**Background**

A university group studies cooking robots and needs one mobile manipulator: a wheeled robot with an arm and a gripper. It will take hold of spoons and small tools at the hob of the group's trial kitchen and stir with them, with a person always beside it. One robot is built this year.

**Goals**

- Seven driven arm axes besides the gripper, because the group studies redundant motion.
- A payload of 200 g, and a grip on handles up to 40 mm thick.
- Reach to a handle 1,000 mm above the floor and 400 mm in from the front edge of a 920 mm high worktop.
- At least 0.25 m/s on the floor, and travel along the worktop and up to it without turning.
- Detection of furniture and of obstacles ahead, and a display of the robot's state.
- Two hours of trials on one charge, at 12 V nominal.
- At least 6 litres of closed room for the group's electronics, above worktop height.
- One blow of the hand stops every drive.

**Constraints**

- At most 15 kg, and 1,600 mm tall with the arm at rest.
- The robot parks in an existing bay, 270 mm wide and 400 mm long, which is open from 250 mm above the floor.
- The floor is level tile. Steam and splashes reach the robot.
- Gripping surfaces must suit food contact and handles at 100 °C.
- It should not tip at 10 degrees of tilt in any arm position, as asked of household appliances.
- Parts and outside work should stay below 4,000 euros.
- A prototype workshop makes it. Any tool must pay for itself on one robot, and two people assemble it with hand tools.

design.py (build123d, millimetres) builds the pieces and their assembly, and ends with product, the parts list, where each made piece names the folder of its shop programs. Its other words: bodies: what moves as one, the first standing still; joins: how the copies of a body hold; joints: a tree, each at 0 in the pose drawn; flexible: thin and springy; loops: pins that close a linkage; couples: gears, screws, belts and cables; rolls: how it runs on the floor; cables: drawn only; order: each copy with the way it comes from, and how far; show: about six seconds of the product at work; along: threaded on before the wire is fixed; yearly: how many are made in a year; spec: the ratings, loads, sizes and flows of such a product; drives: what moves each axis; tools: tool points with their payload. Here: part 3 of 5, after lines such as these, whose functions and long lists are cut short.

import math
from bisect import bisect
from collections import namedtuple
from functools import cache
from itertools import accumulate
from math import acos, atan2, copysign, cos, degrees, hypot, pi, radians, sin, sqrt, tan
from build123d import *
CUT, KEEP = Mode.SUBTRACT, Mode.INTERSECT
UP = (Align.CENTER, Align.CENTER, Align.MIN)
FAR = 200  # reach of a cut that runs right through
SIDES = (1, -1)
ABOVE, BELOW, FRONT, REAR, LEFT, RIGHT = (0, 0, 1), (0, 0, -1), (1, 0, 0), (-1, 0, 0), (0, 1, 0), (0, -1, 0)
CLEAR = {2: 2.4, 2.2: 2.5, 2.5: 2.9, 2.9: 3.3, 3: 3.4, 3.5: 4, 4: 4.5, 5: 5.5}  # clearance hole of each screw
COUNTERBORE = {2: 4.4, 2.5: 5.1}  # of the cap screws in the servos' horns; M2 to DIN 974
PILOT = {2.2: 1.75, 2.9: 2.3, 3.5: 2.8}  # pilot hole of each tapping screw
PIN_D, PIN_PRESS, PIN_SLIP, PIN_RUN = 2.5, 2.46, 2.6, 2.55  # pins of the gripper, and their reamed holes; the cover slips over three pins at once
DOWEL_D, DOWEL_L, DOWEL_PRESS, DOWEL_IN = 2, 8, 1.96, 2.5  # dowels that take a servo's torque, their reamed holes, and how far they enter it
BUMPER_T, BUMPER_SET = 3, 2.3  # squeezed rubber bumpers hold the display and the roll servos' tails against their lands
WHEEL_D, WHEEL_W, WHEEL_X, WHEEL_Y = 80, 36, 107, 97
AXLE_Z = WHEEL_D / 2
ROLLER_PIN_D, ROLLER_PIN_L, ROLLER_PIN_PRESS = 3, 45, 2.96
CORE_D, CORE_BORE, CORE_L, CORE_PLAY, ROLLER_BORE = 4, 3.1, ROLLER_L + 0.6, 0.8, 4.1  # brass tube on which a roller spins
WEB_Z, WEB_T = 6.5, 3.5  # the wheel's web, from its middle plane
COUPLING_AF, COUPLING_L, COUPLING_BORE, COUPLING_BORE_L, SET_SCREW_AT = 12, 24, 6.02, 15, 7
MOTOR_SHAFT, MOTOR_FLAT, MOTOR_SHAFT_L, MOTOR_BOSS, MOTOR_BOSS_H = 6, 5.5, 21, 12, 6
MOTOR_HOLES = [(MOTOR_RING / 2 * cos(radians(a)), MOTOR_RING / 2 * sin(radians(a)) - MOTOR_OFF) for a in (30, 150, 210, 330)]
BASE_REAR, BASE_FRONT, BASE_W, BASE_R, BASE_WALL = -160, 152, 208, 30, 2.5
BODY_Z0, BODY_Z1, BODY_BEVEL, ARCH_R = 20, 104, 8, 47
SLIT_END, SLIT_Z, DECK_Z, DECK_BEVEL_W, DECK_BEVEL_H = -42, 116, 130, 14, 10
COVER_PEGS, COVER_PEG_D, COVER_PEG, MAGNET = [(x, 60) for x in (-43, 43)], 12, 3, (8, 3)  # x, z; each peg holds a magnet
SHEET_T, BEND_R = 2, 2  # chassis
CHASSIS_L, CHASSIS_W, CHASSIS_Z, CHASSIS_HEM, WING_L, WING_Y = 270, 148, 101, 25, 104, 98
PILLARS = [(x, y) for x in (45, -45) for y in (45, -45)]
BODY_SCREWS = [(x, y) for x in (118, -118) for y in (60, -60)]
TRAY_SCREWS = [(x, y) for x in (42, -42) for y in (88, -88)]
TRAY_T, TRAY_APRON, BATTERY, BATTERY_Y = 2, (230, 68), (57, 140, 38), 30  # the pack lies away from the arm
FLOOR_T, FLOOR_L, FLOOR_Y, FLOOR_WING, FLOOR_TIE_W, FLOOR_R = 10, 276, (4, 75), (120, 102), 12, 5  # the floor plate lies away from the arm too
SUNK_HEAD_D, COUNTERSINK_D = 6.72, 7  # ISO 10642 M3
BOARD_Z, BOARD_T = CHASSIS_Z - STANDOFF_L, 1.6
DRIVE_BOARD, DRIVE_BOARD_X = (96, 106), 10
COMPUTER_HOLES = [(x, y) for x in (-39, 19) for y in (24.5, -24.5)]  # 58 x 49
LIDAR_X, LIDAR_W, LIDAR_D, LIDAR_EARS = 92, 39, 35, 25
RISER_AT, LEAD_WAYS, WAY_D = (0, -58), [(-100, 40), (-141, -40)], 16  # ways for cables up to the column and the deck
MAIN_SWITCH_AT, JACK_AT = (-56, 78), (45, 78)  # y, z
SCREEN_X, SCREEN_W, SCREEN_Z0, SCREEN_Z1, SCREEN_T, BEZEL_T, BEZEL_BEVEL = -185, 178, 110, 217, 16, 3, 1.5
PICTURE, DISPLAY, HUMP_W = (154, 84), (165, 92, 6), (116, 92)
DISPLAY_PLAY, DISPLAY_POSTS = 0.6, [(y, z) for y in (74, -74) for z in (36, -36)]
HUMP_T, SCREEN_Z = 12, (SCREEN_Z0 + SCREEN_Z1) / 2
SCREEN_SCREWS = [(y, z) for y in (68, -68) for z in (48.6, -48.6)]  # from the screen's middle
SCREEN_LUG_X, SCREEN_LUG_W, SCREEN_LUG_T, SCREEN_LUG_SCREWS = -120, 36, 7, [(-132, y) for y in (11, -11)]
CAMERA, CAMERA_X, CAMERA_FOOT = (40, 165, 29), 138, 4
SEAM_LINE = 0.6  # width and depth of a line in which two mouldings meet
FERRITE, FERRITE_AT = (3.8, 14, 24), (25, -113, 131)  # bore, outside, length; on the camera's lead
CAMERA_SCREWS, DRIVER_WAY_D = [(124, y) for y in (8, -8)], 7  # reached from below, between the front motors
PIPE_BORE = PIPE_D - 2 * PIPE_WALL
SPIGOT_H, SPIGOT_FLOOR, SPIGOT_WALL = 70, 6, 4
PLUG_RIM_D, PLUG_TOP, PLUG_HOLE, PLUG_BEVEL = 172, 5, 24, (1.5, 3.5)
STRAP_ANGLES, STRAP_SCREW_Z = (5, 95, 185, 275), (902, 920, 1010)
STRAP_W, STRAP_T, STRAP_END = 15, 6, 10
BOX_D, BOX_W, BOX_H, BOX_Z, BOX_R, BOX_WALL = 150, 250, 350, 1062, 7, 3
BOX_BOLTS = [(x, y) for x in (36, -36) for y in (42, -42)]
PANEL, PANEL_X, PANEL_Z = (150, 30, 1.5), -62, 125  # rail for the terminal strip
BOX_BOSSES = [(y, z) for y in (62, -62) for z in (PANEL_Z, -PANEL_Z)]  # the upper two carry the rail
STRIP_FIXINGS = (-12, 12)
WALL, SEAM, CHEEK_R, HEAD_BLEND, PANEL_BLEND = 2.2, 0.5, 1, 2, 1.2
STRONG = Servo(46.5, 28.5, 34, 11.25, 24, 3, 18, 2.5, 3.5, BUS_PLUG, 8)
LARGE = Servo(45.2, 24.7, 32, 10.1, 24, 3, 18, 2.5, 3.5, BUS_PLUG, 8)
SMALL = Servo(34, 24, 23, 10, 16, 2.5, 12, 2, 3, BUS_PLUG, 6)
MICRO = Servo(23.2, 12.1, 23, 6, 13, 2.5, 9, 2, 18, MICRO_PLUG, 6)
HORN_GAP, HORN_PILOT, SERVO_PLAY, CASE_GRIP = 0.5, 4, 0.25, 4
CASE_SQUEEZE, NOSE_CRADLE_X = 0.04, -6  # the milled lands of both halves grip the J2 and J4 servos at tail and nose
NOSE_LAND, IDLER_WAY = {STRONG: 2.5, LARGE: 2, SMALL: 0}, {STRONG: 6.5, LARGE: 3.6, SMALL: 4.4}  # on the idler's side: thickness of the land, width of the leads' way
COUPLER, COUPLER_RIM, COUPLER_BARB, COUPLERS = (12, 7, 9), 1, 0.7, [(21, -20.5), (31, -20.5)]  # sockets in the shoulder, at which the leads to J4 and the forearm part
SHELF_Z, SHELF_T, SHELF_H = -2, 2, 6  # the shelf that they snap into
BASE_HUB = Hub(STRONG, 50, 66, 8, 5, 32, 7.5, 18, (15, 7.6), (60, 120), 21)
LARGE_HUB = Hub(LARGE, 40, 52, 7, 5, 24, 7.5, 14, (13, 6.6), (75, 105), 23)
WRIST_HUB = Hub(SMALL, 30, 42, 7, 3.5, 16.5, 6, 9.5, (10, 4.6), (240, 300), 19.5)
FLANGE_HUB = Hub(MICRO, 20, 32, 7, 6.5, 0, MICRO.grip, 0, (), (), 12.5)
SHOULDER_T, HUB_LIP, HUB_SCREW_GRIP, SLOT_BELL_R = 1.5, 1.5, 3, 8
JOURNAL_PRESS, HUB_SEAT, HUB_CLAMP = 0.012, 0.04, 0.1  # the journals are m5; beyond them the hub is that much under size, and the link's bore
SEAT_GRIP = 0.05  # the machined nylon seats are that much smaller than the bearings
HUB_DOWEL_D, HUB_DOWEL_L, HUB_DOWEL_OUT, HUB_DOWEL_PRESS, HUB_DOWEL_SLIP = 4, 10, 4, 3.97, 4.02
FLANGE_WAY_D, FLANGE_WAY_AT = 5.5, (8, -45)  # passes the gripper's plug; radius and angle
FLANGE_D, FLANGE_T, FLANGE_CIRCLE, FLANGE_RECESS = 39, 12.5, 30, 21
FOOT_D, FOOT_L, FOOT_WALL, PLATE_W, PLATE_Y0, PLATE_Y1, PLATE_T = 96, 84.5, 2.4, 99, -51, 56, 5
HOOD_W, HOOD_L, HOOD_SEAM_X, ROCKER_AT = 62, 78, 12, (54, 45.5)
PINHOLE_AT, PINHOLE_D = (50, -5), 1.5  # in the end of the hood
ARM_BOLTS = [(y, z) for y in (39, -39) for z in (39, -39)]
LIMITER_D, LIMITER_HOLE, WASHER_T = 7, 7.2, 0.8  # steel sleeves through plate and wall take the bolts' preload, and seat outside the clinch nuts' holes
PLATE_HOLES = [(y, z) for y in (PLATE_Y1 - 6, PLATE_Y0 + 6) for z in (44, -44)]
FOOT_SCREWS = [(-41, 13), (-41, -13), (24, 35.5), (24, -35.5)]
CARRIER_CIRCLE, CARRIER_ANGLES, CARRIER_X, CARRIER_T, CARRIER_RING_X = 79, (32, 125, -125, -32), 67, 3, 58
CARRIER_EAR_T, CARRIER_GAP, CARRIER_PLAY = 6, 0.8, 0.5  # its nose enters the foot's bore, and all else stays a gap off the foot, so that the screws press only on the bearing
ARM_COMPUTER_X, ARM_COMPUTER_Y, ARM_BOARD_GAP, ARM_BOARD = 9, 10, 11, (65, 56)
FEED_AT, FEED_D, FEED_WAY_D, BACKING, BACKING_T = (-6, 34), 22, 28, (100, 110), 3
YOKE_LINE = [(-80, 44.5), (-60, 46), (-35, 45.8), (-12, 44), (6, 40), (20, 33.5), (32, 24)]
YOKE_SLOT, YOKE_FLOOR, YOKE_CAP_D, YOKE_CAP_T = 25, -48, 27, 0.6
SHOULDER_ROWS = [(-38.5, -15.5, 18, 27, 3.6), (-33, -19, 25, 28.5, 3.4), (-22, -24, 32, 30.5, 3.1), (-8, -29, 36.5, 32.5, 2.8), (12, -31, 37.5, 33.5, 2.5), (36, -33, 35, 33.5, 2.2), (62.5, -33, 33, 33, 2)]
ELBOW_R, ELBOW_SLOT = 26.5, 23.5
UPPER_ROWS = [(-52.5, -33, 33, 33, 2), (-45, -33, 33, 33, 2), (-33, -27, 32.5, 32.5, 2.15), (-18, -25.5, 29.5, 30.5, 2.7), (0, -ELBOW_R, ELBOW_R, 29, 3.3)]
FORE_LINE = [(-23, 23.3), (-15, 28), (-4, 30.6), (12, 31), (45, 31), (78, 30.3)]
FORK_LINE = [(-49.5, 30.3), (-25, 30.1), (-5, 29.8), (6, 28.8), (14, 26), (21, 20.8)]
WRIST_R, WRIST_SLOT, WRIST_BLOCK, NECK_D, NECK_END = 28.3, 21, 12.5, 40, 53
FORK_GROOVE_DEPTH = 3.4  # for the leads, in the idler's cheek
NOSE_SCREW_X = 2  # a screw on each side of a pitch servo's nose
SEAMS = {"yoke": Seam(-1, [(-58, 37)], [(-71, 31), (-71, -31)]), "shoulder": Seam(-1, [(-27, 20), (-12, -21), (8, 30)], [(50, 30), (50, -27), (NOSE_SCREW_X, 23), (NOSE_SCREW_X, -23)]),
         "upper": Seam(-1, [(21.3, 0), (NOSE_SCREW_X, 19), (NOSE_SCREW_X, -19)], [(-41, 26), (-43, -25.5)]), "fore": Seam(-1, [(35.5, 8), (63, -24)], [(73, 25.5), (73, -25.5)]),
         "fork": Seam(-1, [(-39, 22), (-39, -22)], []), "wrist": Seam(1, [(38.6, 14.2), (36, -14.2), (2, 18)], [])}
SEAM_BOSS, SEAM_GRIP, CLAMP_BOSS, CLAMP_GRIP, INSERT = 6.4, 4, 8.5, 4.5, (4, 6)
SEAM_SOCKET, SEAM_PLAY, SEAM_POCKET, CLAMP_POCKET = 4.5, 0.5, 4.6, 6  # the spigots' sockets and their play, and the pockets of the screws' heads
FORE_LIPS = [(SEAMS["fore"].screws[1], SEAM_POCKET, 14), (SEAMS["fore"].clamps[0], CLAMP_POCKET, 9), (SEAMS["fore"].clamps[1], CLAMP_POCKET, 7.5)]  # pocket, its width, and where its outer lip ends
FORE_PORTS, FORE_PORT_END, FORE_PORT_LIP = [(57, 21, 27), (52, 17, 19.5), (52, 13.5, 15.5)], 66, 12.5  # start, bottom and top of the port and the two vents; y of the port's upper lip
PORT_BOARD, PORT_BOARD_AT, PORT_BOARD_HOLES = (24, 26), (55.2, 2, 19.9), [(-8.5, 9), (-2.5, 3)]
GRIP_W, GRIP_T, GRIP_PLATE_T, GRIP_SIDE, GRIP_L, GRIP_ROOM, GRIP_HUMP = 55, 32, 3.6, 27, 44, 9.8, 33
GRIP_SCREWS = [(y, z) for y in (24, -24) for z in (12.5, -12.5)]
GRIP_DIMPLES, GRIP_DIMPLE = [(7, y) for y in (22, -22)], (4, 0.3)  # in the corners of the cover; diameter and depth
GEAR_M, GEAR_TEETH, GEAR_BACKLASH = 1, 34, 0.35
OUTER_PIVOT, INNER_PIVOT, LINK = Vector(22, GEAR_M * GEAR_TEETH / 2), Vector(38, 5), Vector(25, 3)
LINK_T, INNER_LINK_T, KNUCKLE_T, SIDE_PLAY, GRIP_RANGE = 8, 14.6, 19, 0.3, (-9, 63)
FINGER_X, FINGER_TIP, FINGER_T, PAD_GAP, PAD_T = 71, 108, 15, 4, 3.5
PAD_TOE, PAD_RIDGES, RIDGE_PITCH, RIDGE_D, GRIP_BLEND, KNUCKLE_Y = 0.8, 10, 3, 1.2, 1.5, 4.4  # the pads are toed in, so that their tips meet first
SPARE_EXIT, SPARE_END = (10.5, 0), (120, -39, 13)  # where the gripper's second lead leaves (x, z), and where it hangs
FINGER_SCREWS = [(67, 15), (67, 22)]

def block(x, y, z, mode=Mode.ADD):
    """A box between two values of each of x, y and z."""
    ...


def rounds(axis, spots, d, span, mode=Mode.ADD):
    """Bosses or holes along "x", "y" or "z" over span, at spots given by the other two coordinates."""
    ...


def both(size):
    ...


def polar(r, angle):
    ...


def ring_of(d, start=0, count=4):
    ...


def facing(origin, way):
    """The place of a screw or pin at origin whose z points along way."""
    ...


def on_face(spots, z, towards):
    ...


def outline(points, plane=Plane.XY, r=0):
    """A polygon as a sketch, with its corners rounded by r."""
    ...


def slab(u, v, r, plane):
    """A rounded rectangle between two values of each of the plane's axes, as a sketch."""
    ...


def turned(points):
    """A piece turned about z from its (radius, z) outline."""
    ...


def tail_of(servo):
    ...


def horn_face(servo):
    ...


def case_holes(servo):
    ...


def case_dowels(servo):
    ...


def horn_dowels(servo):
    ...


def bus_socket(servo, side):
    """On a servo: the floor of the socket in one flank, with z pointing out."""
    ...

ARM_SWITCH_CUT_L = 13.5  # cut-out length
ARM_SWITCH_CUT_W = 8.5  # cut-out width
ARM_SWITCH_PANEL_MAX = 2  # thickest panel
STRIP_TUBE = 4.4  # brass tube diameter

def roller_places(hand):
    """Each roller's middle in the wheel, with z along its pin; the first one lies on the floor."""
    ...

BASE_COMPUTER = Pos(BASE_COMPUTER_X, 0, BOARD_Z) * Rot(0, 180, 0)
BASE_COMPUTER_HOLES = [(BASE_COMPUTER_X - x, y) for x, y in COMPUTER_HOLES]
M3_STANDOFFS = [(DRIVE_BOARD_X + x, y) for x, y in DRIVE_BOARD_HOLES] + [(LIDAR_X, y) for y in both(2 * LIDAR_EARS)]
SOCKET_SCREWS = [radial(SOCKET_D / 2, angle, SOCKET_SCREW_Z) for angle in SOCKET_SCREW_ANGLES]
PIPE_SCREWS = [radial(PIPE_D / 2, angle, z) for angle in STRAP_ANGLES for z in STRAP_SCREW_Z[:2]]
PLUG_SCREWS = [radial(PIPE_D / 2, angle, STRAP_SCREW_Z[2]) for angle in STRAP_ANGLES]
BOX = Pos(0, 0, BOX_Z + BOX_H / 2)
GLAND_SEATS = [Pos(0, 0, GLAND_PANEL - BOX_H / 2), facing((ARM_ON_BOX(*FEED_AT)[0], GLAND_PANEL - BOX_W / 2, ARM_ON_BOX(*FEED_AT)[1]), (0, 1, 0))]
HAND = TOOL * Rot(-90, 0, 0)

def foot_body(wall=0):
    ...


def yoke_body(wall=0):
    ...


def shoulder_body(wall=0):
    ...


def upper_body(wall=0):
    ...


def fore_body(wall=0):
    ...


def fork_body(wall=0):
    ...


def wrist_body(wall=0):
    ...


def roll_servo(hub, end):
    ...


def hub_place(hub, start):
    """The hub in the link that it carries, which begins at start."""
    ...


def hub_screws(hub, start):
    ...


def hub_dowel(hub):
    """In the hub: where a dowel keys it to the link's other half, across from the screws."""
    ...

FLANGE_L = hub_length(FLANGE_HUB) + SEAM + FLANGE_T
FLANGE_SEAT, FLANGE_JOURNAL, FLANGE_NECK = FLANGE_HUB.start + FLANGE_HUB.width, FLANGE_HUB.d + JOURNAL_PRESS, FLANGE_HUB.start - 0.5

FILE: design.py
FLANGE_OUTSIDE = [(MICRO.horn / 2, 0), (MICRO.horn / 2, FLANGE_NECK), (FLANGE_JOURNAL / 2 - 0.5, FLANGE_NECK), (FLANGE_JOURNAL / 2, FLANGE_HUB.start),
                  (FLANGE_JOURNAL / 2, FLANGE_SEAT), (FLANGE_HUB.d / 2 + HUB_LIP, FLANGE_SEAT),
                  (FLANGE_HUB.d / 2 + HUB_LIP, FLANGE_L - FLANGE_T), (FLANGE_D / 2 - 0.4, FLANGE_L - FLANGE_T), (FLANGE_D / 2, FLANGE_L - FLANGE_T + 0.4), (FLANGE_D / 2, FLANGE_L)]
FLANGE_HEAD_D, FLANGE_RECESS_T, FLANGE_PILOT_T = 4.2, 1.5, 2


@cache
def make_flange():
    """Its neck leaves the gripper's lead room to bend over the servo."""
    with BuildPart() as flange:
        add(turned([(HORN_PILOT / 2, 0), *FLANGE_OUTSIDE, (FLANGE_RECESS / 2, FLANGE_L), (FLANGE_RECESS / 2, FLANGE_L - FLANGE_RECESS_T), (0, FLANGE_L - FLANGE_RECESS_T), (0, FLANGE_PILOT_T), (HORN_PILOT / 2, FLANGE_PILOT_T)]))
        rounds("z", ring_of(MICRO.circle), CLEAR[2], both(FAR), CUT)
        rounds("z", ring_of(MICRO.circle), FLANGE_HEAD_D, (MICRO.grip, FAR), CUT)
        rounds("z", [polar(*FLANGE_WAY_AT)], FLANGE_WAY_D, both(FAR), CUT)
        rounds("z", ring_of(FLANGE_CIRCLE, 45), 3, (FLANGE_L - FLANGE_T, FAR), CUT)
    return flange.part


# ---------------------------------------------------------------- arm: what the links have in common

def rib(x, y=both(FAR), z=both(FAR)):
    """Leaves material standing in a link's room."""
    block(x, y, z, CUT)


def seam_bosses(name):
    rounds("z", SEAMS[name].screws, SEAM_BOSS, both(FAR), CUT)
    if SEAMS[name].clamps:
        rounds("z", SEAMS[name].clamps, CLAMP_BOSS, both(FAR), CUT)


def hub_ribs(hub, start):
    """The ring that grips a hub, with six spokes to the shell and bosses for its screws and its dowel."""
    span = (start - 1, start + hub.grip)
    rounds("x", [(0, 0)], hub.d + 2 * HUB_SCREW_GRIP + 1, span, CUT)
    with Locations(*[Rot(angle, 0, 0) for angle in (0, 65, 115)]):
        rib(span, both(2))
    with Locations(*hub_screws(hub, start), hub_place(hub, start) * hub_dowel(hub)):
        Cylinder(4.5, 40, align=UP, mode=CUT)


def hub_seat(hub, start):
    """The milled bore, which the seam's screws draw tight on the hub."""
    rounds("x", [(0, 0)], hub.d - HUB_CLAMP, (start - 1, start + hub.grip + 0.1), CUT)
    with Locations(hub_place(hub, start) * hub_dowel(hub)):
        Cylinder(HUB_DOWEL_SLIP / 2, 2 * HUB_DOWEL_OUT + 3, mode=CUT)
    with Locations(*hub_screws(hub, start)):
        Cylinder(3.1, 40, align=UP, mode=CUT)
        Cylinder(CLEAR[3] / 2, 10, mode=CUT)


def bumper_spot(hub, end):
    """In a link: x and y of the bumper on its roll servo's tail."""
    servo = hub.servo
    return roll_servo(hub, end).position.X - servo.height / 2 + servo.bumper / 2 + 1.5, tail_of(servo) - servo.bumper / 2 - 1.5


def roll_ribs(hub, end):
    """Bearing housing, bulkhead behind the roll servo, which the leads pass at the servo's nose, and the block that holds its tail."""
    servo = hub.servo
    back, front = (roll_servo(hub, end).position.X + v for v in both(servo.height))
    rib((end - hub.width - 2 * SHOULDER_T, end + 1))
    rib((back - 2, back + 2.5), (2 - servo.nose, FAR))
    rib((back - 2, front + 2), (hub.tail, FAR), both(servo.width + 3.4))
    x, y = bumper_spot(hub, end)
    rounds("z", [(x, y)], servo.bumper + 3.5, (-FAR, 0), CUT)
    rib((back, x + 4), (hub.tail, FAR), (0, FAR))


def servo_pocket(servo, place, shift=0):
    with Locations(place):
        with Locations((0, 0, shift)):
            add(servo_room(servo), mode=CUT)
        rounds("z", [(0, 0)], servo.horn + 1.5, (0, horn_face(servo)), CUT)


@cache
def servo_room(servo):
    with BuildPart() as room:
        extrude(case_outline(servo), servo.height / 2 + SERVO_PLAY, both=True)
    return room.part


def case_outline(servo):
    return slab((-tail_of(servo) - SERVO_PLAY, servo.nose + SERVO_PLAY), both(servo.width + 2 * SERVO_PLAY), servo.width / 7, Plane.XY)


def pitch_seat(servo):
    """A pitch servo lies on the idler half: two screws hold its tail down, and two dowels take its torque. At J2 and J4 the two halves also clamp it."""
    bottom = -servo.height / 2
    if NOSE_LAND[servo]:
        extrude(case_outline(servo), servo.height / 2 - CASE_SQUEEZE, both=True, mode=CUT)
        rounds("z", [(0, 0)], servo.horn + 1, both(FAR), CUT)
    else:
        servo_pocket(servo, Location(), SERVO_PLAY)
    if servo.horn / 2 > servo.nose:  # lets the horn and the idler disc pass
        block((0, servo.horn / 2 + 2), both(15), (bottom - NOSE_LAND[servo], -bottom), CUT)
    rounds("z", case_holes(servo), CLEAR[2], (-FAR, 0), CUT)
    rounds("z", case_holes(servo), 4.3, (-FAR, bottom - CASE_GRIP), CUT)
    rounds("z", case_dowels(servo), DOWEL_PRESS, (-FAR, 0), CUT)


def roll_seat(hub, end):
    """Pocket of a roll servo, with the recess for its bumper and the land across from it, and the seat of its bearing."""
    servo, (x, y) = hub.servo, bumper_spot(hub, end)
    servo_pocket(servo, roll_servo(hub, end))
    rounds("z", [(x, y)], servo.bumper + 0.6, (-servo.width / 2 - BUMPER_SET, 0), CUT)
    block((x - 3, x + 3), (hub.tail, tail_of(servo) - servo.width / 7), (servo.width / 2, servo.width / 2 + 1))
    rounds("x", [(0, 0)], hub.outer - SEAT_GRIP, (end - SHOULDER_T - hub.width, end - SHOULDER_T), CUT)
    rounds("x", [(0, 0)], hub.outer - 3.5, (end - 2 * SHOULDER_T - hub.width - 0.1, end + 1), CUT)


def head_openings(servo):
    """Openings in a head's flats for the fork's bosses; on the idler's side the leads loop round the boss."""
    land = servo.height / 2 + NOSE_LAND[servo]
    rounds("z", [(0, 0)], servo.horn + 1.5, (land, FAR), CUT)
    rounds("z", [(0, 0)], servo.horn + 2 * IDLER_WAY[servo], (-FAR, -land), CUT)


def fork_bosses(servo, slot):
    """Bosses of both cheeks, with pilot and screw holes, for horn and idler; four dowels in the horn's boss take the torque."""
    face, seat, bore = horn_face(servo), horn_face(servo) + servo.grip, COUNTERBORE[servo.screw]
    for side in SIDES:
        rounds("z", [(0, 0)], servo.horn, (side * face, side * (slot + 1)))
        rounds("z", [(0, 0)], HORN_PILOT + 0.2, (side * face, side * (face + 1.2)), CUT)
        rounds("z", ring_of(servo.circle), bore, (side * seat, side * FAR), CUT)
        with PolarLocations(servo.circle / 2, 4):  # under the cheek the counterbores are open to the boss's side
            block((0, bore), both(bore), (side * seat, side * slot), CUT)
    rounds("z", ring_of(servo.circle), CLEAR[servo.screw], both(FAR), CUT)
    rounds("z", horn_dowels(servo), DOWEL_PRESS, (face, face + DOWEL_L - DOWEL_IN + 1), CUT)


def link_half(link, name, side):
    """One half of a link. Spigots round the seam's screws guide the halves together; their play lets the milled seats line them up on the hub or bearing."""
    heads, screws, clamps = SEAMS[name]
    with BuildPart() as half:
        add(link)
        block(both(2 * FAR), both(2 * FAR), (0, -side * FAR), CUT)
        if side == heads:
            rounds("z", screws, SEAM_SOCKET, (0, side * 1.4), CUT)
            rounds("z", screws, CLEAR[2.2], (0, side * FAR), CUT)
            rounds("z", screws, SEAM_POCKET, (side * SEAM_GRIP, side * FAR), CUT)
        else:
            rounds("z", screws, SEAM_SOCKET - SEAM_PLAY, (0, -side * 1.2))
            rounds("z", screws, PILOT[2.2], (-side * 2, side * 7), CUT)
        if clamps and side == heads:
            rounds("z", clamps, CLEAR[3], (0, side * FAR), CUT)
            rounds("z", clamps, CLAMP_POCKET, (side * CLAMP_GRIP, side * FAR), CUT)
        elif clamps:
            rounds("z", clamps, INSERT[0], (0, side * (INSERT[1] + 1)), CUT)
    return half.part

# ---------------------------------------------------------------- arm: foot

ARM_COMPUTER = Location(Plane((ARM_COMPUTER_X, ARM_COMPUTER_Y, 0), x_dir=(0, 1, 0), z_dir=(1, 0, 0)))
ARM_COMPUTER_HOLES = [(ARM_COMPUTER_Y + x, y) for x, y in COMPUTER_HOLES]
J1_BACK = roll_servo(BASE_HUB, FOOT_L).position.X - STRONG.height / 2
J1_HOLES, J1_DOWELS = ([(-x, -y) for x, y in spots] for spots in (case_holes(STRONG), case_dowels(STRONG)))
J1_BEARING_X, J1_SEAT_D = FOOT_L - SHOULDER_T - BASE_HUB.width, BASE_HUB.outer - SEAT_GRIP  # a light press; the carrier clamps the ring from the side
CARRIER_FACE = CARRIER_X + CARRIER_EAR_T
J1_BOSS_X = CARRIER_FACE + CARRIER_GAP
CARRIER_SCREWS = [polar(CARRIER_CIRCLE / 2, angle) for angle in CARRIER_ANGLES]


@cache
def make_foot():
    with BuildPart() as room:
        add(foot_body(FOOT_WALL))
        rounds("x", [(0, 0)], BASE_HUB.outer + 7, (J1_BOSS_X, FAR), CUT)
        rounds("x", CARRIER_SCREWS, 8, (J1_BOSS_X, FAR), CUT)
        rounds("x", FOOT_SCREWS, 7, (0, 20), CUT)
        for angle in (0, 45, 90, 135):  # ribs from the bearing's seat to the wall
            with Locations(Rot(angle, 0, 0)):
                rib((J1_BEARING_X + 1, FAR), both(2))
    with BuildPart() as foot:
        add(foot_body())
        add(room.part, mode=CUT)
        rounds("x", [(0, 0)], J1_SEAT_D, (J1_BOSS_X, FOOT_L - SHOULDER_T), CUT)
        with Locations(facing((J1_BOSS_X, 0, 0), FRONT)):  # lead-in
            Cone(J1_SEAT_D / 2 + 0.6, J1_SEAT_D / 2 - 0.4, 1, align=UP, mode=CUT)
        rounds("x", [(0, 0)], BASE_HUB.outer - 3.5, (J1_BEARING_X, FAR), CUT)
        rounds("x", CARRIER_SCREWS, PILOT[2.9], (0, FOOT_L - 2), CUT)
        rounds("x", FOOT_SCREWS, PILOT[2.9], (0, 17), CUT)
        for side in SIDES:  # seams in the hood's sides
            block((HOOD_SEAM_X, HOOD_SEAM_X + SEAM_LINE), (38, FAR), (side * (HOOD_W / 2 - SEAM_LINE), side * HOOD_W / 2), CUT)
        rounds("x", [PINHOLE_AT], PINHOLE_D, (HOOD_L - FOOT_WALL - 1, HOOD_L), CUT)
        x, y = ROCKER_AT
        block([x + v for v in both(ARM_SWITCH_CUT_W)], [y + v for v in both(ARM_SWITCH_CUT_L + 0.2)], (HOOD_W / 2 - 4, FAR), CUT)  # rocker cut-out 13.5 x 8.5
        block((x - 6, x + 6), (y - 9, PLATE_Y1 - FOOT_WALL), (HOOD_W / 2 - 4, HOOD_W / 2 - ARM_SWITCH_PANEL_MAX + 0.3), CUT)  # thin enough for its wedges
        block((0, ARM_COMPUTER_X + 19), (PLATE_Y1 - 4, FAR), both(53), CUT)  # the computer's ports
        for x in (40, 47, 54, 61):  # vents
            block((x - 1, x + 1), (PLATE_Y1 - 4, FAR), both(30), CUT)
    return foot.part


@cache
def make_foot_plate():
    with BuildPart() as plate:
        extrude(slab((PLATE_Y0, PLATE_Y1), both(PLATE_W), 5, Plane.YZ), PLATE_T)
        rounds("x", ARM_COMPUTER_HOLES, 6, (PLATE_T, ARM_COMPUTER_X))
        rounds("x", ARM_COMPUTER_HOLES, PILOT[2.2], (1, FAR), CUT)
        rounds("x", ARM_BOLTS, LIMITER_HOLE, both(FAR), CUT)
        rounds("x", PLATE_HOLES, 4, both(FAR), CUT)
        rounds("x", PLATE_HOLES, 6.5, (PLATE_T - 1.5, FAR), CUT)
        rounds("x", FOOT_SCREWS, CLEAR[2.9], both(FAR), CUT)
        rounds("x", FOOT_SCREWS, 6, (0, 2.6), CUT)
        rounds("x", [FEED_AT], FEED_D, both(FAR), CUT)
    return plate.part


@cache
def make_servo_carrier():
    """A ring that presses the J1 bearing into the foot, and a channel for the servo's tail; the servo's sockets stay free."""
    hub, floor, tail = BASE_HUB, J1_BACK - CARRIER_T, tail_of(STRONG)
    with BuildPart() as carrier:
        rounds("x", [(0, 0)], hub.outer + 2, (CARRIER_RING_X, CARRIER_FACE))
        rounds("x", [(0, 0)], hub.outer - CARRIER_PLAY, (CARRIER_FACE, J1_BEARING_X))
        with BuildSketch(Plane.YZ.offset(CARRIER_X)):
            for angle in CARRIER_ANGLES:
                with Locations(polar(CARRIER_CIRCLE / 4, angle)):
                    SlotCenterToCenter(CARRIER_CIRCLE / 2, 9, angle)
        extrude(amount=CARRIER_EAR_T)
        rounds("x", [(0, 0)], hub.outer - 3.5, both(2 * FAR), CUT)
        block((floor, CARRIER_X), (hub.tail, tail + 3), both(STRONG.width + 6))
        block((floor, CARRIER_FACE), (tail - 6, tail + 3), both(STRONG.width + 6))
        block((J1_BACK, FAR), (0, tail + SERVO_PLAY), both(STRONG.width + 2 * SERVO_PLAY), CUT)
        rounds("x", J1_HOLES, CLEAR[2], (0, J1_BACK), CUT)
        rounds("x", J1_DOWELS, DOWEL_PRESS, (0, J1_BACK), CUT)
        rounds("x", CARRIER_SCREWS, CLEAR[2.9], both(2 * FAR), CUT)
    return carrier.part


# ---------------------------------------------------------------- arm: links, each split at z = 0

YOKE_START, SHOULDER_END, UPPER_START, FORE_END, FORK_START = YOKE_LINE[0][0], SHOULDER_ROWS[-1][0], UPPER_ROWS[0][0], FORE_LINE[-1][0], FORK_LINE[0][0]
PORT_BOARD_SCREWS = [(PORT_BOARD_AT[0] + x, PORT_BOARD_AT[1] + y) for x, y in PORT_BOARD_HOLES]


@cache
def yoke_link():
    with BuildPart() as room:
        add(yoke_body(WALL))
        hub_ribs(BASE_HUB, YOKE_START)
        seam_bosses("yoke")
        rounds("z", [(0, 0)], STRONG.horn + 1.5, both(FAR), CUT)
    with BuildPart() as link:
        add(yoke_body())
        add(room.part, mode=CUT)
        block((-30, 4), (12.5, 22.5), (-YOKE_SLOT - 4, -YOKE_SLOT + 1), CUT)  # the leads leave the hollow cheek by a window that passes their plugs
        hub_seat(BASE_HUB, YOKE_START)
        fork_bosses(STRONG, YOKE_SLOT)
        rounds("x", [(31, -9)], 4.5, (YOKE_FLOOR - 4, YOKE_FLOOR + 1), CUT)  # hole in the floor
    return link.part


def tail_rib(servo):
    """Holds the tail of a pitch servo."""
    rib((-tail_of(servo) - 2, case_dowels(servo)[0][0] + 3), both(servo.width + 4))


def nose_cradle(servo, end):
    """Walls round a pitch servo's nose, with a land above and below each corner, and a web out to the screws on both sides."""
    span = (-servo.height / 2 - NOSE_LAND[servo], FAR)
    rib((NOSE_CRADLE_X, end), both(servo.width + 5), span)
    rib([NOSE_SCREW_X + v for v in both(4)], z=span)


@cache
def shoulder_link():
    (wide, thick, _), ((first, y), (last, _)), wall = COUPLER, COUPLERS, YOKE_SLOT - SEAM - WALL
    with BuildPart() as room:
        add(shoulder_body(WALL))
        seam_bosses("shoulder")
        tail_rib(STRONG)
        nose_cradle(STRONG, 16)
        rib((first - thick, last + thick - 1), (-FAR, y + wide / 2 + 3), (SHELF_Z - SHELF_H, SHELF_Z))  # shelf for the sockets
        roll_ribs(LARGE_HUB, SHOULDER_END)
    with BuildPart() as link:
        add(shoulder_body())
        add(room.part, mode=CUT)
        pitch_seat(STRONG)
        head_openings(STRONG)
        roll_seat(LARGE_HUB, SHOULDER_END)
        block((STRONG.nose + 2, 17), (-17, 14), (-wall, -12), CUT)  # way for the leads and their plugs
        for x, _ in COUPLERS:  # cut-outs for the sockets, and room for their barbs
            block([x + v for v in both(thick + 0.4)], [y + v for v in both(wide + 0.4)], (SHELF_Z - SHELF_H, SHELF_Z), CUT)
            block([x + v for v in both(thick + 0.4)], [y + v for v in both(wide + 2.4)], (SHELF_Z - SHELF_H, SHELF_Z - SHELF_T), CUT)
    return link.part


@cache
def upper_link():
    with BuildPart() as room:
        add(upper_body(WALL))
        hub_ribs(LARGE_HUB, UPPER_START)
        seam_bosses("upper")
        tail_rib(LARGE)
        nose_cradle(LARGE, 14)
        rib((7, FAR), both(LARGE.width + 5), both(6))  # ties the cradle to the shell
    with BuildPart() as link:
        add(upper_body())
        add(room.part, mode=CUT)
        hub_seat(LARGE_HUB, UPPER_START)
        pitch_seat(LARGE)
        head_openings(LARGE)
    return link.part


@cache
def fore_link():
    x, y, z = PORT_BOARD_AT
    with BuildPart() as room:
        add(fore_body(WALL))
        seam_bosses("fore")
        roll_ribs(WRIST_HUB, FORE_END)
        rounds("z", PORT_BOARD_SCREWS, 5.5, (z + BOARD_T, FAR), CUT)
    with BuildPart() as link:
        add(fore_body())
        add(room.part, mode=CUT)
        block((12.5, 45), both(16), (-ELBOW_SLOT - 4.2, -ELBOW_SLOT + 4), CUT)  # groove for the leads, which passes their plugs
        fork_bosses(LARGE, ELBOW_SLOT)
        roll_seat(WRIST_HUB, FORE_END)
        rounds("z", PORT_BOARD_SCREWS, PILOT[2.2], (z, z + 8), CUT)
        for start, low, high in FORE_PORTS:
            block((start, FORE_PORT_END), (8, FAR), (low, high), CUT)
        start, low, _ = FORE_PORTS[0]
        block((start, FORE_PORT_END), (FORE_PORT_LIP, FAR), (low, FAR), CUT)  # the port's upper lip ends square
    return link.part


@cache
def fork_link():
    with BuildPart() as room:
        add(fork_body(WALL))
        hub_ribs(WRIST_HUB, FORK_START)
        seam_bosses("fork")
    with BuildPart() as link:
        add(fork_body())
        add(room.part, mode=CUT)
        block((-36, -8.5), (-9, 3), (-WRIST_SLOT - FORK_GROOVE_DEPTH, -WRIST_SLOT + 6), CUT)  # groove for the leads, which passes their plugs
        hub_seat(WRIST_HUB, FORK_START)
        fork_bosses(SMALL, WRIST_SLOT)
        block((-SMALL.circle, -SMALL.circle / 2), both(COUNTERBORE[SMALL.screw]), (-WRIST_SLOT - FORK_GROOVE_DEPTH, -WRIST_SLOT), CUT)  # the groove runs into the nearest counterbore
    return link.part


@cache
def wrist_link():
    with BuildPart() as room:
        add(wrist_body(WALL))
        seam_bosses("wrist")
        rib((-FAR, -15), both(SMALL.width + 4))  # holds the tail of the J6 servo
        rounds("z", case_dowels(SMALL), 5.5, (-FAR, -SMALL.height / 2), CUT)
        roll_ribs(FLANGE_HUB, NECK_END)
    with BuildPart() as link:
        add(wrist_body())
        add(room.part, mode=CUT)
        pitch_seat(SMALL)
        head_openings(SMALL)
        roll_seat(FLANGE_HUB, NECK_END)
        rounds("x", [(4.5, -12)], 7, (9, 16), CUT)  # way for the J7 servo's lead and its plug
    return link.part


@cache
def make_yoke_horn_half():
    return link_half(yoke_link(), "yoke", 1)


@cache
def make_yoke_idler_half():
    return link_half(yoke_link(), "yoke", -1)


@cache
def make_shoulder_horn_half():
    return link_half(shoulder_link(), "shoulder", 1)


@cache
def make_shoulder_idler_half():
    return link_half(shoulder_link(), "shoulder", -1)


@cache
def make_upper_arm_horn_half():
    return link_half(upper_link(), "upper", 1)


@cache
def make_upper_arm_idler_half():
    return link_half(upper_link(), "upper", -1)


@cache
def make_forearm_horn_half():
    return link_half(fore_link(), "fore", 1)


@cache
def make_forearm_idler_half():
    with BuildPart() as half:
        add(link_half(fore_link(), "fore", -1))
        for (x, y), wide, lip in FORE_LIPS:  # where a screw's pocket grazes the shell, its outer lip ends square
            with BuildSketch(Plane.XZ.offset(-y)):
                with Locations((x, -lip - FAR / 2)):
                    SlotOverall(FAR, wide, rotation=90)
            extrude(amount=-copysign(FAR, y), mode=CUT)
    return half.part


@cache
def make_wrist_fork_horn_half():
    return link_half(fork_link(), "fork", 1)


@cache
def make_wrist_fork_idler_half():
    return link_half(fork_link(), "fork", -1)


@cache
def make_wrist_horn_half():
    return link_half(wrist_link(), "wrist", 1)


@cache
def make_wrist_idler_half():
    return link_half(wrist_link(), "wrist", -1)


# ---------------------------------------------------------------- gripper

GRIP_SERVO = Pos(OUTER_PIVOT.X, -OUTER_PIVOT.Y, -LINK_T / 2 - horn_face(MICRO)) * Rot(0, 0, -90)
GRIP_SERVO_HOLES = [(OUTER_PIVOT.X + y, -OUTER_PIVOT.Y - x) for x, y in case_holes(MICRO)]
INNER_PIVOTS = [(INNER_PIVOT.X, side * INNER_PIVOT.Y) for side in SIDES]
OUTER_PIVOTS = [(OUTER_PIVOT.X, -side * OUTER_PIVOT.Y) for side in SIDES]  # the driven one first
OUTER_KNUCKLE, INNER_KNUCKLE = OUTER_PIVOT + LINK, INNER_PIVOT + LINK
PIVOT_L, PIVOT_DEPTH, STUB_Z, STUB_L = 24, 12.1, -2, 14
DRIVE_END_GAP = 0.7  # the drive link is screwed to its servo and cannot float, so the cover stands clear of it and of its pin's end
STUB_DEPTH = STUB_Z + STUB_L + DRIVE_END_GAP


@cache
def make_gripper_plate():
    with BuildPart() as plate:
        extrude(slab(both(GRIP_W), both(GRIP_T), 3, Plane.YZ), GRIP_PLATE_T)
        rounds("x", [(0, 0)], FLANGE_RECESS - 0.2, (-1, 0))  # pilot in the flange
        rounds("x", [(0, 0)], FLANGE_RECESS - 3, both(FAR), CUT)
        rounds("x", ring_of(FLANGE_CIRCLE, 45), CLEAR[3], both(FAR), CUT)
        rounds("x", GRIP_SCREWS, CLEAR[2.2], both(FAR), CUT)
        rounds("x", GRIP_SCREWS, 4.6, (0, 2), CUT)
    return plate.part


def gripper_half(side):
    w = GRIP_W / 2
    with BuildPart() as half:
        with BuildSketch():
            with BuildLine():
                nose = ThreePointArc((GRIP_SIDE, w), (GRIP_L, 0), (GRIP_SIDE, -w))
                Polyline(nose @ 1, (GRIP_PLATE_T, -w), (GRIP_PLATE_T, w), nose @ 0)
            make_face()
        extrude(amount=side * GRIP_T / 2)
        fillet(half.edges().filter_by(GeomType.CIRCLE).sort_by(Axis.Z)[-(side > 0)], GRIP_BLEND)
        extrude(slab(both(GRIP_W), both(GRIP_T), 3, Plane.YZ), FAR, mode=KEEP)
        block((0, FAR), both(GRIP_W - 2 * WALL), both(2 * GRIP_ROOM), CUT)
        block((14, FAR), both(FAR), both(2 * GRIP_ROOM), CUT)
        rounds("z", INNER_PIVOTS, 7, (side * (INNER_LINK_T / 2 + SIDE_PLAY), side * (GRIP_T / 2 + 0.6)))
        rounds("z", INNER_PIVOTS, 4.5, (side * (GRIP_T / 2 - 0.4), side * FAR), CUT)
        rounds("z", OUTER_PIVOTS[side < 0:], 7, (side * (LINK_T / 2 + SIDE_PLAY), side * (GRIP_ROOM + 1)))
        rounds("z", INNER_PIVOTS + OUTER_PIVOTS[1:], PIN_SLIP if side > 0 else PIN_PRESS, (0, side * PIVOT_DEPTH), CUT)
        rounds("x", [at for at in GRIP_SCREWS if at[1] * side > 0], PILOT[2.2], (0, 13), CUT)
        rounds("x", ring_of(FLANGE_CIRCLE, 45), 6.4, (0, GRIP_PLATE_T + 2), CUT)
        rounds("y", [SPARE_EXIT], 3.5, (-FAR, 0), CUT)
    return half.part


@cache
def make_gripper_cover():
    with BuildPart() as cover:
        add(gripper_half(1))
        rounds("z", OUTER_PIVOTS[:1], PIN_RUN, (0, STUB_DEPTH), CUT)
        rounds("z", OUTER_PIVOTS[:1], 9, (0, LINK_T / 2 + DRIVE_END_GAP), CUT)
        rounds("z", GRIP_DIMPLES, GRIP_DIMPLE[0], (GRIP_T / 2 - GRIP_DIMPLE[1], FAR), CUT)
    return cover.part


@cache
def make_gripper_case():
    with BuildPart() as case:
        add(gripper_half(-1))
        extrude(slab((5, 31), (-26, 11), 3, Plane.XY.offset(1 - GRIP_T / 2)), GRIP_T / 2 - 1 - GRIP_HUMP)  # hump over the servo
        with Locations(GRIP_SERVO * Pos(0, 0, SERVO_PLAY)):
            add(servo_room(MICRO), mode=CUT)
        block((7, 16.5), (-13, 8.5), (-25, 0), CUT)  # room for the leads
        block((0, 8), (-9, -2), (-14, 0), CUT)
        rounds("z", GRIP_SERVO_HOLES, CLEAR[2], (-FAR, -20), CUT)
    return case.part


def gear_sector(side, first):
    """Involute teeth round the origin that face the other link; first shifts them by half a pitch."""
    pitch_r, pressure = GEAR_M * GEAR_TEETH / 2, radians(20)
    base_r, step = pitch_r * cos(pressure), 360 / GEAR_TEETH
    involute = lambda r: tan(acos(base_r / r)) - acos(base_r / r)
    half = lambda r: degrees((pi * GEAR_M - GEAR_BACKLASH) / 4 / pitch_r + involute(pitch_r) - involute(max(r, base_r)))
    radii = (pitch_r - 1.25 * GEAR_M, pitch_r - 0.7 * GEAR_M, pitch_r, pitch_r + 0.5 * GEAR_M, pitch_r + GEAR_M)
    with BuildSketch(mode=Mode.PRIVATE) as sector:
        with BuildLine():
            last = (0, 0)
            for k in range(-7, 2):
                middle = -90 + (k + first) * step
                rise, fall = ([polar(r, side * (middle + way * half(r))) for r in radii] for way in (-1, 1))
                Line(last, rise[0])
                Spline(*rise)
                Line(rise[-1], fall[-1])
                Spline(*fall)
                last = fall[0]
            Line(last, (0, 0))
        make_face()
    return sector.sketch


def outer_link(side, first):
    """A bowed arm from the pivot at the origin to the finger's knuckle, with its gear sector."""
    end = (LINK.X, side * LINK.Y)
    with BuildPart() as link:
        with BuildSketch():
            add(gear_sector(side, first))
            Circle(7.5)
            SlotArc(Edge.make_three_point_arc((0, 0), (12, side * 7), end), 8)
        extrude(amount=LINK_T / 2, both=True)
        rounds("z", [end], PIN_RUN, both(FAR), CUT)
    return link.part


@cache
def make_drive_link():
    with BuildPart() as link:
        add(outer_link(-1, 0.5))
        rounds("z", ring_of(MICRO.circle), CLEAR[2], both(FAR), CUT)
        rounds("z", ring_of(MICRO.circle), COUNTERBORE[2], (LINK_T / 2 - 2.1, FAR), CUT)
        rounds("z", [(0, 0)], HORN_PILOT + 0.2, (-FAR, 1.2 - LINK_T / 2), CUT)
        rounds("z", [(0, 0)], PIN_PRESS, (-FAR, FAR), CUT)
    return link.part


@cache
def make_idle_link():
    with BuildPart() as link:
        add(outer_link(1, 0))
        rounds("z", [(0, 0)], PIN_RUN, both(FAR), CUT)
    return link.part


@cache
def make_inner_link():
    """Two straps and a bridge; the gear sectors and the knuckle pass between the straps."""
    with BuildPart() as link:
        with BuildSketch():
            with Locations((LINK.length / 2, 0)):
                SlotCenterToCenter(LINK.length, 6.4)
        extrude(amount=INNER_LINK_T / 2, both=True)
        block((-FAR, 10), both(FAR), both(LINK_T + 2 * SIDE_PLAY), CUT)
        block((LINK.length - 8, FAR), both(FAR), both(LINK_T + 2 * SIDE_PLAY), CUT)
        rounds("z", [(0, 0), (LINK.length, 0)], PIN_RUN, both(FAR), CUT)
    return link.part


@cache
def make_knuckle():
    outer, inner = (OUTER_KNUCKLE.X, OUTER_KNUCKLE.Y), (INNER_KNUCKLE.X, INNER_KNUCKLE.Y)
    with BuildPart() as knuckle:
        extrude(outline([(59, KNUCKLE_Y), (FINGER_X, KNUCKLE_Y), (FINGER_X, 26), (45, 25), (42, 18)], r=2.5), KNUCKLE_T / 2, both=True)
        extrude(outline([(30, 8), (54, 12), (53, 24), (50, 30), (30, 30)]), LINK_T / 2 + SIDE_PLAY, both=True, mode=CUT)  # slot for the outer link
        for side in SIDES:  # slots for the inner link's straps
            extrude(outline([(40, 0), (67, 0), (67, 11), (62, 12.5), (40, 12.5)], Plane.XY.offset(side * LINK_T / 2)), (INNER_LINK_T - LINK_T) / 2 + SIDE_PLAY, dir=(0, 0, side), mode=CUT)
        block((40, 57), (0, 12.5), both(INNER_LINK_T + 2 * SIDE_PLAY), CUT)
        block((63.5, FAR), (12, 25), both(LINK_T), CUT)  # pocket for the finger's tongue
        rounds("z", [outer, inner], PIN_PRESS, both(FAR), CUT)
        rounds("z", FINGER_SCREWS, CLEAR[2.2], both(FAR), CUT)
    return knuckle.part


FINGER_FACE = PAD_GAP / 2 + PAD_T
FINGER_LINE = [(FINGER_X, FINGER_FACE), (FINGER_TIP - 3, FINGER_FACE), (FINGER_TIP - 3, FINGER_FACE + 2), (FINGER_X + 1.5, 23), (FINGER_X, 23)]


@cache
def make_finger():
    with BuildPart() as finger:
        extrude(outline(FINGER_LINE), FINGER_T / 2, both=True)
        block((63.9, FINGER_X), (12.3, 24.7), both(LINK_T - 0.4))
        for side in SIDES:  # sunk sides
            extrude(outline([(74, 8), (97, 8), (74, 19)], Plane.XY.offset(side * FINGER_T / 2), 0.8), 3, dir=(0, 0, -side), mode=CUT)
        rounds("z", FINGER_SCREWS, PILOT[2.2], both(FAR), CUT)
    return finger.part


@cache
def make_finger_pad():
    """Covers the finger's face and wraps round its tip; its own face is ribbed."""
    heel, tip = Vector(FINGER_X + 1, (PAD_GAP + PAD_TOE) / 2), Vector(FINGER_TIP, (PAD_GAP - PAD_TOE) / 2)
    with BuildPart() as pad:
        extrude(outline([heel, tip, (FINGER_TIP, 10), (97, 15), (94, 9), (heel.X, 9)], r=1.2), FINGER_T / 2, both=True)
        grooves = [tip + (heel - tip).normalized() * RIDGE_PITCH * (k + 1.5) for k in range(PAD_RIDGES)]
        rounds("z", [(at.X, at.Y) for at in grooves], RIDGE_D, both(FAR), CUT)
        extrude(outline(FINGER_LINE), FAR, both=True, mode=CUT)
    return pad.part


# ---------------------------------------------------------------- where each copy stands, and the order in which it goes in

# Machine screws that turn or shake (wheels, couplings, motors, horns, hubs, column and arm bolts) go in with threadlocker; no join says so
# Each lead is made up with a plug at both ends, and threaded alone: the hubs' slots, the yoke's window and the flange pass a plug with the bearings on.
# So a worn lead is renewed by opening only the links that it runs through. The order lists only the pieces
SPOTS, PLACE, BODIES = {}, {}, {"frame": []}
JOINS, JOINTS, DRIVES, TYRES = [], [], [], []


def copies(piece, body, *places):
    """Adds copies of a piece to a body, and gives their names."""
    names = [f"{piece}-{len(SPOTS.get(piece, [])) + k + 1}" for k in range(len(places))]
    SPOTS.setdefault(piece, []).extend(places)
    PLACE.update(zip(names, places))
    BODIES.setdefault(body, []).extend(names)
    return names


def spot(frame, *at):
    return [round(v, 4) for v in (frame * Pos(*at)).position]


def way(frame, *along):
    return [round(v, 6) for v in (frame * Pos(*along)).position - frame.position]


def put(names, towards=None, travel=None):
    """One step: the copies come in from that side."""
    return [{"put": names, **({"from": list(towards), "travel": travel} if towards else {})}]


def drive_in(names, travel=30, sense=1):
    """Steps that bring screws, pins and nuts in along their own axes, those of one direction together."""
    steps = {}
    for name in names:
        steps.setdefault(tuple(way(PLACE[name], 0, 0, sense)), []).append(name)
    return [step for towards, together in steps.items() for step in put(together, towards, travel)]


def through_door(names, y, z):
    """One step: the copies come in by the cabinet's opening, and then go that far in y and z to their place."""
    return [{"put": names, "path": [[0, y, z], [BOX_D, 0, 0]]}]


def group(name, steps, towards=None, travel=None):
    """What is built aside and then put in as one."""
    return [{"group": name, "steps": steps}, *put(["@" + name], towards, travel)]


def join(names, other, how):
    JOINS.extend([name, other[0], how] for name in names)


def hinge(name, on, moves, frame, axis, **more):
    JOINTS.append({"name": name, "type": "hinge", "on": on, "moves": moves, "at": spot(frame, 0, 0, 0), "axis": way(frame, *axis), **more})


def on_end(frame, spots, x, sense):
    return [frame * facing((x, y, z), (sense, 0, 0)) for y, z in spots]


def pressed_in(piece, body, host, places, travel=12, sense=1):
    """Steps that press copies of a piece into the host."""
    names = copies(piece, body, *places)
    join(names, host, "press")
    return drive_in(names, travel, sense)


def plugs(unit, servo, body, *sides):
    """Steps that push the leads' plugs into a servo's sockets."""
    return pressed_in("Micro plug" if servo is MICRO else "Bus plug", body, unit, [PLACE[unit[0]] * bus_socket(servo, side) for side in sides], 3)


# Chassis and boards
chassis = copies("Chassis", "frame", Location())
under = CHASSIS_Z - SHEET_T
pressed = [*copies("Clinch nut M4", "frame", *on_face(PILLARS, under, BELOW)),
           *copies("Clinch nut M3", "frame", *on_face(BODY_SCREWS, under, BELOW), *on_face(TRAY_SCREWS, BODY_Z0 + SHEET_T, ABOVE))]
standoffs = [*copies("Standoff M3", "frame", *on_face(M3_STANDOFFS, CHASSIS_Z, BELOW)), *copies("Standoff M2.5", "frame", *on_face(BASE_COMPUTER_HOLES, CHASSIS_Z, BELOW))]
join(pressed + standoffs, chassis, "press")
electronics = [*copies("Drive board", "frame", Pos(DRIVE_BOARD_X, 0, BOARD_Z) * Rot(0, 180, 0)), *copies("Computer", "frame", BASE_COMPUTER), *copies("Lidar", "frame", Pos(LIDAR_X, 0, BOARD_Z))]
board_screws = [*copies("Button screw M3x6", "frame", *on_face(M3_STANDOFFS[:4], BOARD_Z - BOARD_T, BELOW)),
                *copies("Button screw M3x8", "frame", *on_face(M3_STANDOFFS[4:], BOARD_Z - 3, BELOW)),
                *copies("Cap screw M2.5x6", "frame", *on_face(BASE_COMPUTER_HOLES, BOARD_Z - BOARD_T, BELOW))]
grommets = copies("Grommet", "frame", *on_face([RISER_AT, LEAD_WAYS[0]], under, ABOVE))
ORDER = put(chassis) + drive_in(pressed, 10) + drive_in(standoffs, 14, -1) + drive_in(grommets, 8)
ORDER += put(electronics, BELOW, 110) + drive_in(board_screws, 12)

# Wheels: the rollers on top make an X
WHEELS = {"front right": (1, -1), "front left": (1, 1), "rear right": (-1, -1), "rear left": (-1, 1)}
wheel_steps = []
for wheel, (fore, side) in WHEELS.items():
    axle = Location(Plane((fore * WHEEL_X, 0, AXLE_Z), x_dir=(side, 0, 0), z_dir=(0, side, 0)))  # z outward, y down
    hand, body = -fore * side, f"{wheel} wheel"
    wall, middle = axle * Pos(0, 0, CHASSIS_W / 2), axle * Pos(0, 0, WHEEL_Y)
    motor = copies("Wheel motor", "frame", wall * Pos(0, 0, -SHEET_T)) + copies("Wheel motor shaft", body, wall * Pos(0, 0, -SHEET_T))
    ORDER += put(motor, BELOW, 70) + drive_in(copies("Button screw M3x6", "frame", *[wall * Pos(*at) for at in MOTOR_HOLES]), 12)
    root = middle * Pos(0, 0, WEB_Z - COUPLING_L)
    coupling = copies("Wheel coupling", body, root)
    set_screw = copies("Set screw M3x3", body, root * facing((0, MOTOR_FLAT - MOTOR_SHAFT / 2 + 3, SET_SCREW_AT), (0, 1, 0)))
    hub = copies("Wheel hub right" if hand > 0 else "Wheel hub left", body, middle)
    steps, rollers = put(hub), []
    for k, place in enumerate(roller_places(hand), 1):
        roller = copies("Roller", f"{wheel} roller {k}", middle * place)
        core = copies("Roller core", f"{wheel} roller {k}", middle * place * Pos(0, 0, -CORE_L / 2))
        join(core, roller, "glue")
        pin = copies("Roller pin", body, middle * place * Pos(0, 0, -ROLLER_PIN_L / 2))
        join(pin, hub, "press")
        hinge(f"{wheel} roller {k}", body, f"{wheel} roller {k}", middle * place, ABOVE)
        steps += group(f"{wheel} roller {k}", put(roller) + drive_in(core, 40), way(middle * place, 1, 0, 0), 20) + drive_in(pin, 55)
        rollers += roller
    wheel_steps += drive_in(coupling, 20) + drive_in(set_screw, 8) + group(body, steps, (0, side, 0), 45)
    wheel_steps += drive_in(copies("Button screw M4x10", body, middle * Pos(0, 0, WEB_Z + WEB_T)), 22)
    JOINTS.insert(0, {"name": body, "type": "hinge", "on": "frame", "moves": body, "at": spot(middle, 0, 0, 0), "axis": [0, 1, 0]})
    DRIVES.append({"joint": body, "by": motor, "rated": 0.35, "peak": 1.1, "speed": 600})  # peak at the bridge's 2 A
    TYRES.append([body, *rollers])

tray, battery = copies("Battery tray", "frame", Pos(0, 0, BODY_Z0)), copies("Battery", "frame", Pos(0, BATTERY_Y, BODY_Z0))
join(battery, tray, "snap")
FLOOR_Z = BODY_Z0 - TRAY_T - FLOOR_T
ORDER += put(tray, BELOW, 50) + put(copies("Floor plate", "frame", Pos(0, 0, FLOOR_Z)), BELOW, 10)
ORDER += drive_in(copies("Countersunk screw M3x16", "frame", *on_face(TRAY_SCREWS, FLOOR_Z + (COUNTERSINK_D - SUNK_HEAD_D) / 2, BELOW)), 20)

# Body
shell = copies("Body", "frame", Location())
steps, cover_steps = put(shell), []

for side in SIDES:
    cover = copies("Side cover", "frame", Rot(0, 0, 90 - 90 * side) * Pos(0, BASE_W / 2, 0))
    in_body, in_cover = (copies("Magnet", "frame", *[facing((x, side * (BASE_W / 2 - COVER_PEG), z), (0, sense * side, 0)) for x, z in COVER_PEGS]) for sense in (-1, 1))
    join(in_body, shell, "glue")
    join(in_cover, cover, "glue")
    JOINS += [[a, b, "magnet"] for a, b in zip(in_cover, in_body)]
    steps += drive_in(in_body, 10, -1)
    cover_steps += group(cover[0].lower(), put(cover) + drive_in(in_cover, 6, -1), (0, side, 0), 10)
rear_wall = lambda y, z: Location(Plane((BASE_REAR, y, z), x_dir=LEFT, z_dir=REAR))
main_switch = copies("Main switch", "frame", rear_wall(*MAIN_SWITCH_AT)) + copies("Main switch rocker", "frame", rear_wall(*MAIN_SWITCH_AT))
join(main_switch[:1], shell, "snap")
steps += drive_in(copies("Charge socket", "frame", rear_wall(*JACK_AT)), 18)
steps += drive_in(copies("Socket nut", "frame", rear_wall(*JACK_AT) * Pos(0, 0, -BASE_WALL - 4)), 14, -1)
ORDER += group("body", steps, ABOVE, 110) + drive_in(copies("Button screw M3x8", "frame", *on_face(BODY_SCREWS, BODY_Z1, ABOVE)), 12)
ORDER += put(main_switch, REAR, 30) + wheel_steps + put(battery, LEFT, 150) + cover_steps

# Deck with camera and screen, and the spigot of the column
SCREEN = Pos(SCREEN_X, 0, SCREEN_Z)
screen = put(copies("Screen bezel", "frame", SCREEN)) + put(copies("Display", "frame", SCREEN * Pos(BEZEL_T, 0, 0)), FRONT, 20)
screen_back, bumpers = copies("Screen back", "frame", SCREEN), copies("Bumper 6", "frame", *on_end(SCREEN, DISPLAY_POSTS, BEZEL_T + DISPLAY[2] + BUMPER_SET, 1))
join(bumpers, screen_back, "glue")
screen += group("screen back", put(screen_back) + drive_in(bumpers, 12, -1), FRONT, 25)
screen += drive_in(copies("Tapping screw 2.2x9.5", "frame", *on_end(SCREEN, SCREEN_SCREWS, BEZEL_T + 8, 1)), 18)
steps = put(copies("Deck", "frame", Location())) + put(copies("Depth camera", "frame", Pos(CAMERA_X, 0, DECK_Z)), ABOVE, 10)
steps += drive_in(copies("Button screw M3x8", "frame", *on_face(CAMERA_SCREWS, DECK_Z - BASE_WALL, BELOW)), 14) + group("screen", screen, ABOVE, 40)
steps += drive_in(copies("Tapping screw 3.5x16", "frame", *on_face(SCREEN_LUG_SCREWS, DECK_Z + SCREEN_LUG_T, ABOVE)), 20)
ORDER += put(copies("Pillar", "frame", *on_face(PILLARS, CHASSIS_Z, ABOVE)), ABOVE, 10) + group("deck", steps, ABOVE, 40)
ORDER += put(copies("Spigot", "frame", Pos(0, 0, DECK_Z)), ABOVE, 20) + drive_in(copies("Washer M4", "frame", *on_face(PILLARS, DECK_Z + SPIGOT_FLOOR, ABOVE)), 80)
ORDER += drive_in(copies("Cap screw M4x40", "frame", *on_face(PILLARS, DECK_Z + SPIGOT_FLOOR + WASHER_T, ABOVE)), 120)
FERRITE_PLACE = facing(FERRITE_AT, (19, 6, 20)) * Pos(0, 0, -FERRITE[2] / 2)  # it hangs on the camera's lead alone; listed with the frame
ORDER += put(copies("Ferrite", "frame", FERRITE_PLACE), RIGHT, 30)

# Column
strap_face = sqrt((PIPE_BORE / 2) ** 2 - (STRAP_W / 2) ** 2)
straps = copies("Strap", "frame", *[Rot(0, 0, angle) * Pos(strap_face, 0, STRAP_SCREW_Z[0] - STRAP_END) for angle in STRAP_ANGLES])
steps = put(copies("Pipe", "frame", Location())) + [{"put": copies("Pipe seal", "frame", Location()), "in_place": "opened"}]  # folded, and let open in its groove
steps += put(straps, ABOVE, 80)
ORDER += group("column", steps + drive_in(copies("Pan screw M4x10", "frame", *PIPE_SCREWS), 14), ABOVE, 80)
ORDER += drive_in(copies("Tapping screw 3.5x13", "frame", *SOCKET_SCREWS), 18)

# Cabinet
cabinet = copies("Cabinet", "frame", BOX)
steps = put(cabinet)
for seat, inward in zip(GLAND_SEATS, ((0, 40), (40, 0))):
    steps += through_door([name for part in ("body", "seal", "dome nut") for name in copies(f"Gland {part}", "frame", BOX * seat)], *inward)
    steps += drive_in(copies("Gland locknut", "frame", BOX * seat), 10, -1)
head_plug, collar = copies("Head plug", "frame", Location()), copies("Collar", "frame", Location())
join(collar, head_plug, "glue")
steps += put(head_plug, BELOW, 20) + put(collar, BELOW, 40)
steps += drive_in(copies("Washer M5", "frame", *on_face(BOX_BOLTS, BOX_Z - PLUG_TOP, BELOW)), 100) + drive_in(copies("Cap screw M5x20", "frame", *on_face(BOX_BOLTS, BOX_Z - PLUG_TOP - 1, BELOW)), 120)
steps += through_door(copies("Washer M5", "frame", *on_face(BOX_BOLTS, BOX_Z + BOX_WALL, ABOVE)), 0, 45)
steps += through_door(copies("Lock nut M5", "frame", *on_face(BOX_BOLTS, BOX_Z + BOX_WALL + 1, ABOVE)), 0, 45)
PANEL_AT = BOX * Pos(0, 0, PANEL_Z) * Location(Plane.YZ.offset(PANEL_X))
panel, strip_holes = copies("Mounting plate", "frame", PANEL_AT), [(y, PANEL_Z) for y in STRIP_FIXINGS]
panel_nuts = copies("Clinch nut M2.5", "frame", *on_end(BOX, strip_holes, PANEL_X, -1))
join(panel_nuts, panel, "press")
strip = [name for part in ("housing", "tubes", "screws") for name in copies(f"Terminal strip {part}", "frame", PANEL_AT * Pos(0, 0, PANEL[2]))]
panel_steps = put(panel) + drive_in(panel_nuts, 6) + put(strip, FRONT, 10)
panel_steps += drive_in(copies("Cap screw M2.5x10", "frame", *on_end(BOX, strip_holes, PANEL_X + PANEL[2] + STRIP_TUBE + 2, 1)), 25)
steps += group("mounting plate", panel_steps, FRONT, 150) + drive_in(copies("Tapping screw 3.5x9.5", "frame", *on_end(BOX, BOX_BOSSES[::2], PANEL_X + PANEL[2], 1)), 15)
ORDER += group("cabinet", steps, ABOVE, 70) + drive_in(copies("Pan screw M4x10", "frame", *PLUG_SCREWS), 14)

# Gripper
grip_case = copies("Gripper case", "hand", HAND)
grip_servo = copies("Micro servo", "hand", HAND * GRIP_SERVO) + copies("Micro servo output", "drive link", HAND * GRIP_SERVO)
front, back = way(HAND, 0, 0, 1), way(HAND, 0, 0, -1)
steps = put(grip_case) + group("gripper servo", put(grip_servo) + plugs(grip_servo, MICRO, "hand", -1), front, 35)
steps += drive_in(copies("Cap screw M2x6", "hand", *[HAND * at for at in on_face(GRIP_SERVO_HOLES, -GRIP_HUMP, BELOW)]), 10)
case_pins = copies("Pivot pin", "hand", *[HAND * Pos(x, y, -PIVOT_L / 2) for x, y in INNER_PIVOTS + OUTER_PIVOTS[1:]])
join(case_pins, grip_case, "press")
steps += drive_in(case_pins, 30)
LOOPS, links, pads = [], {}, {}
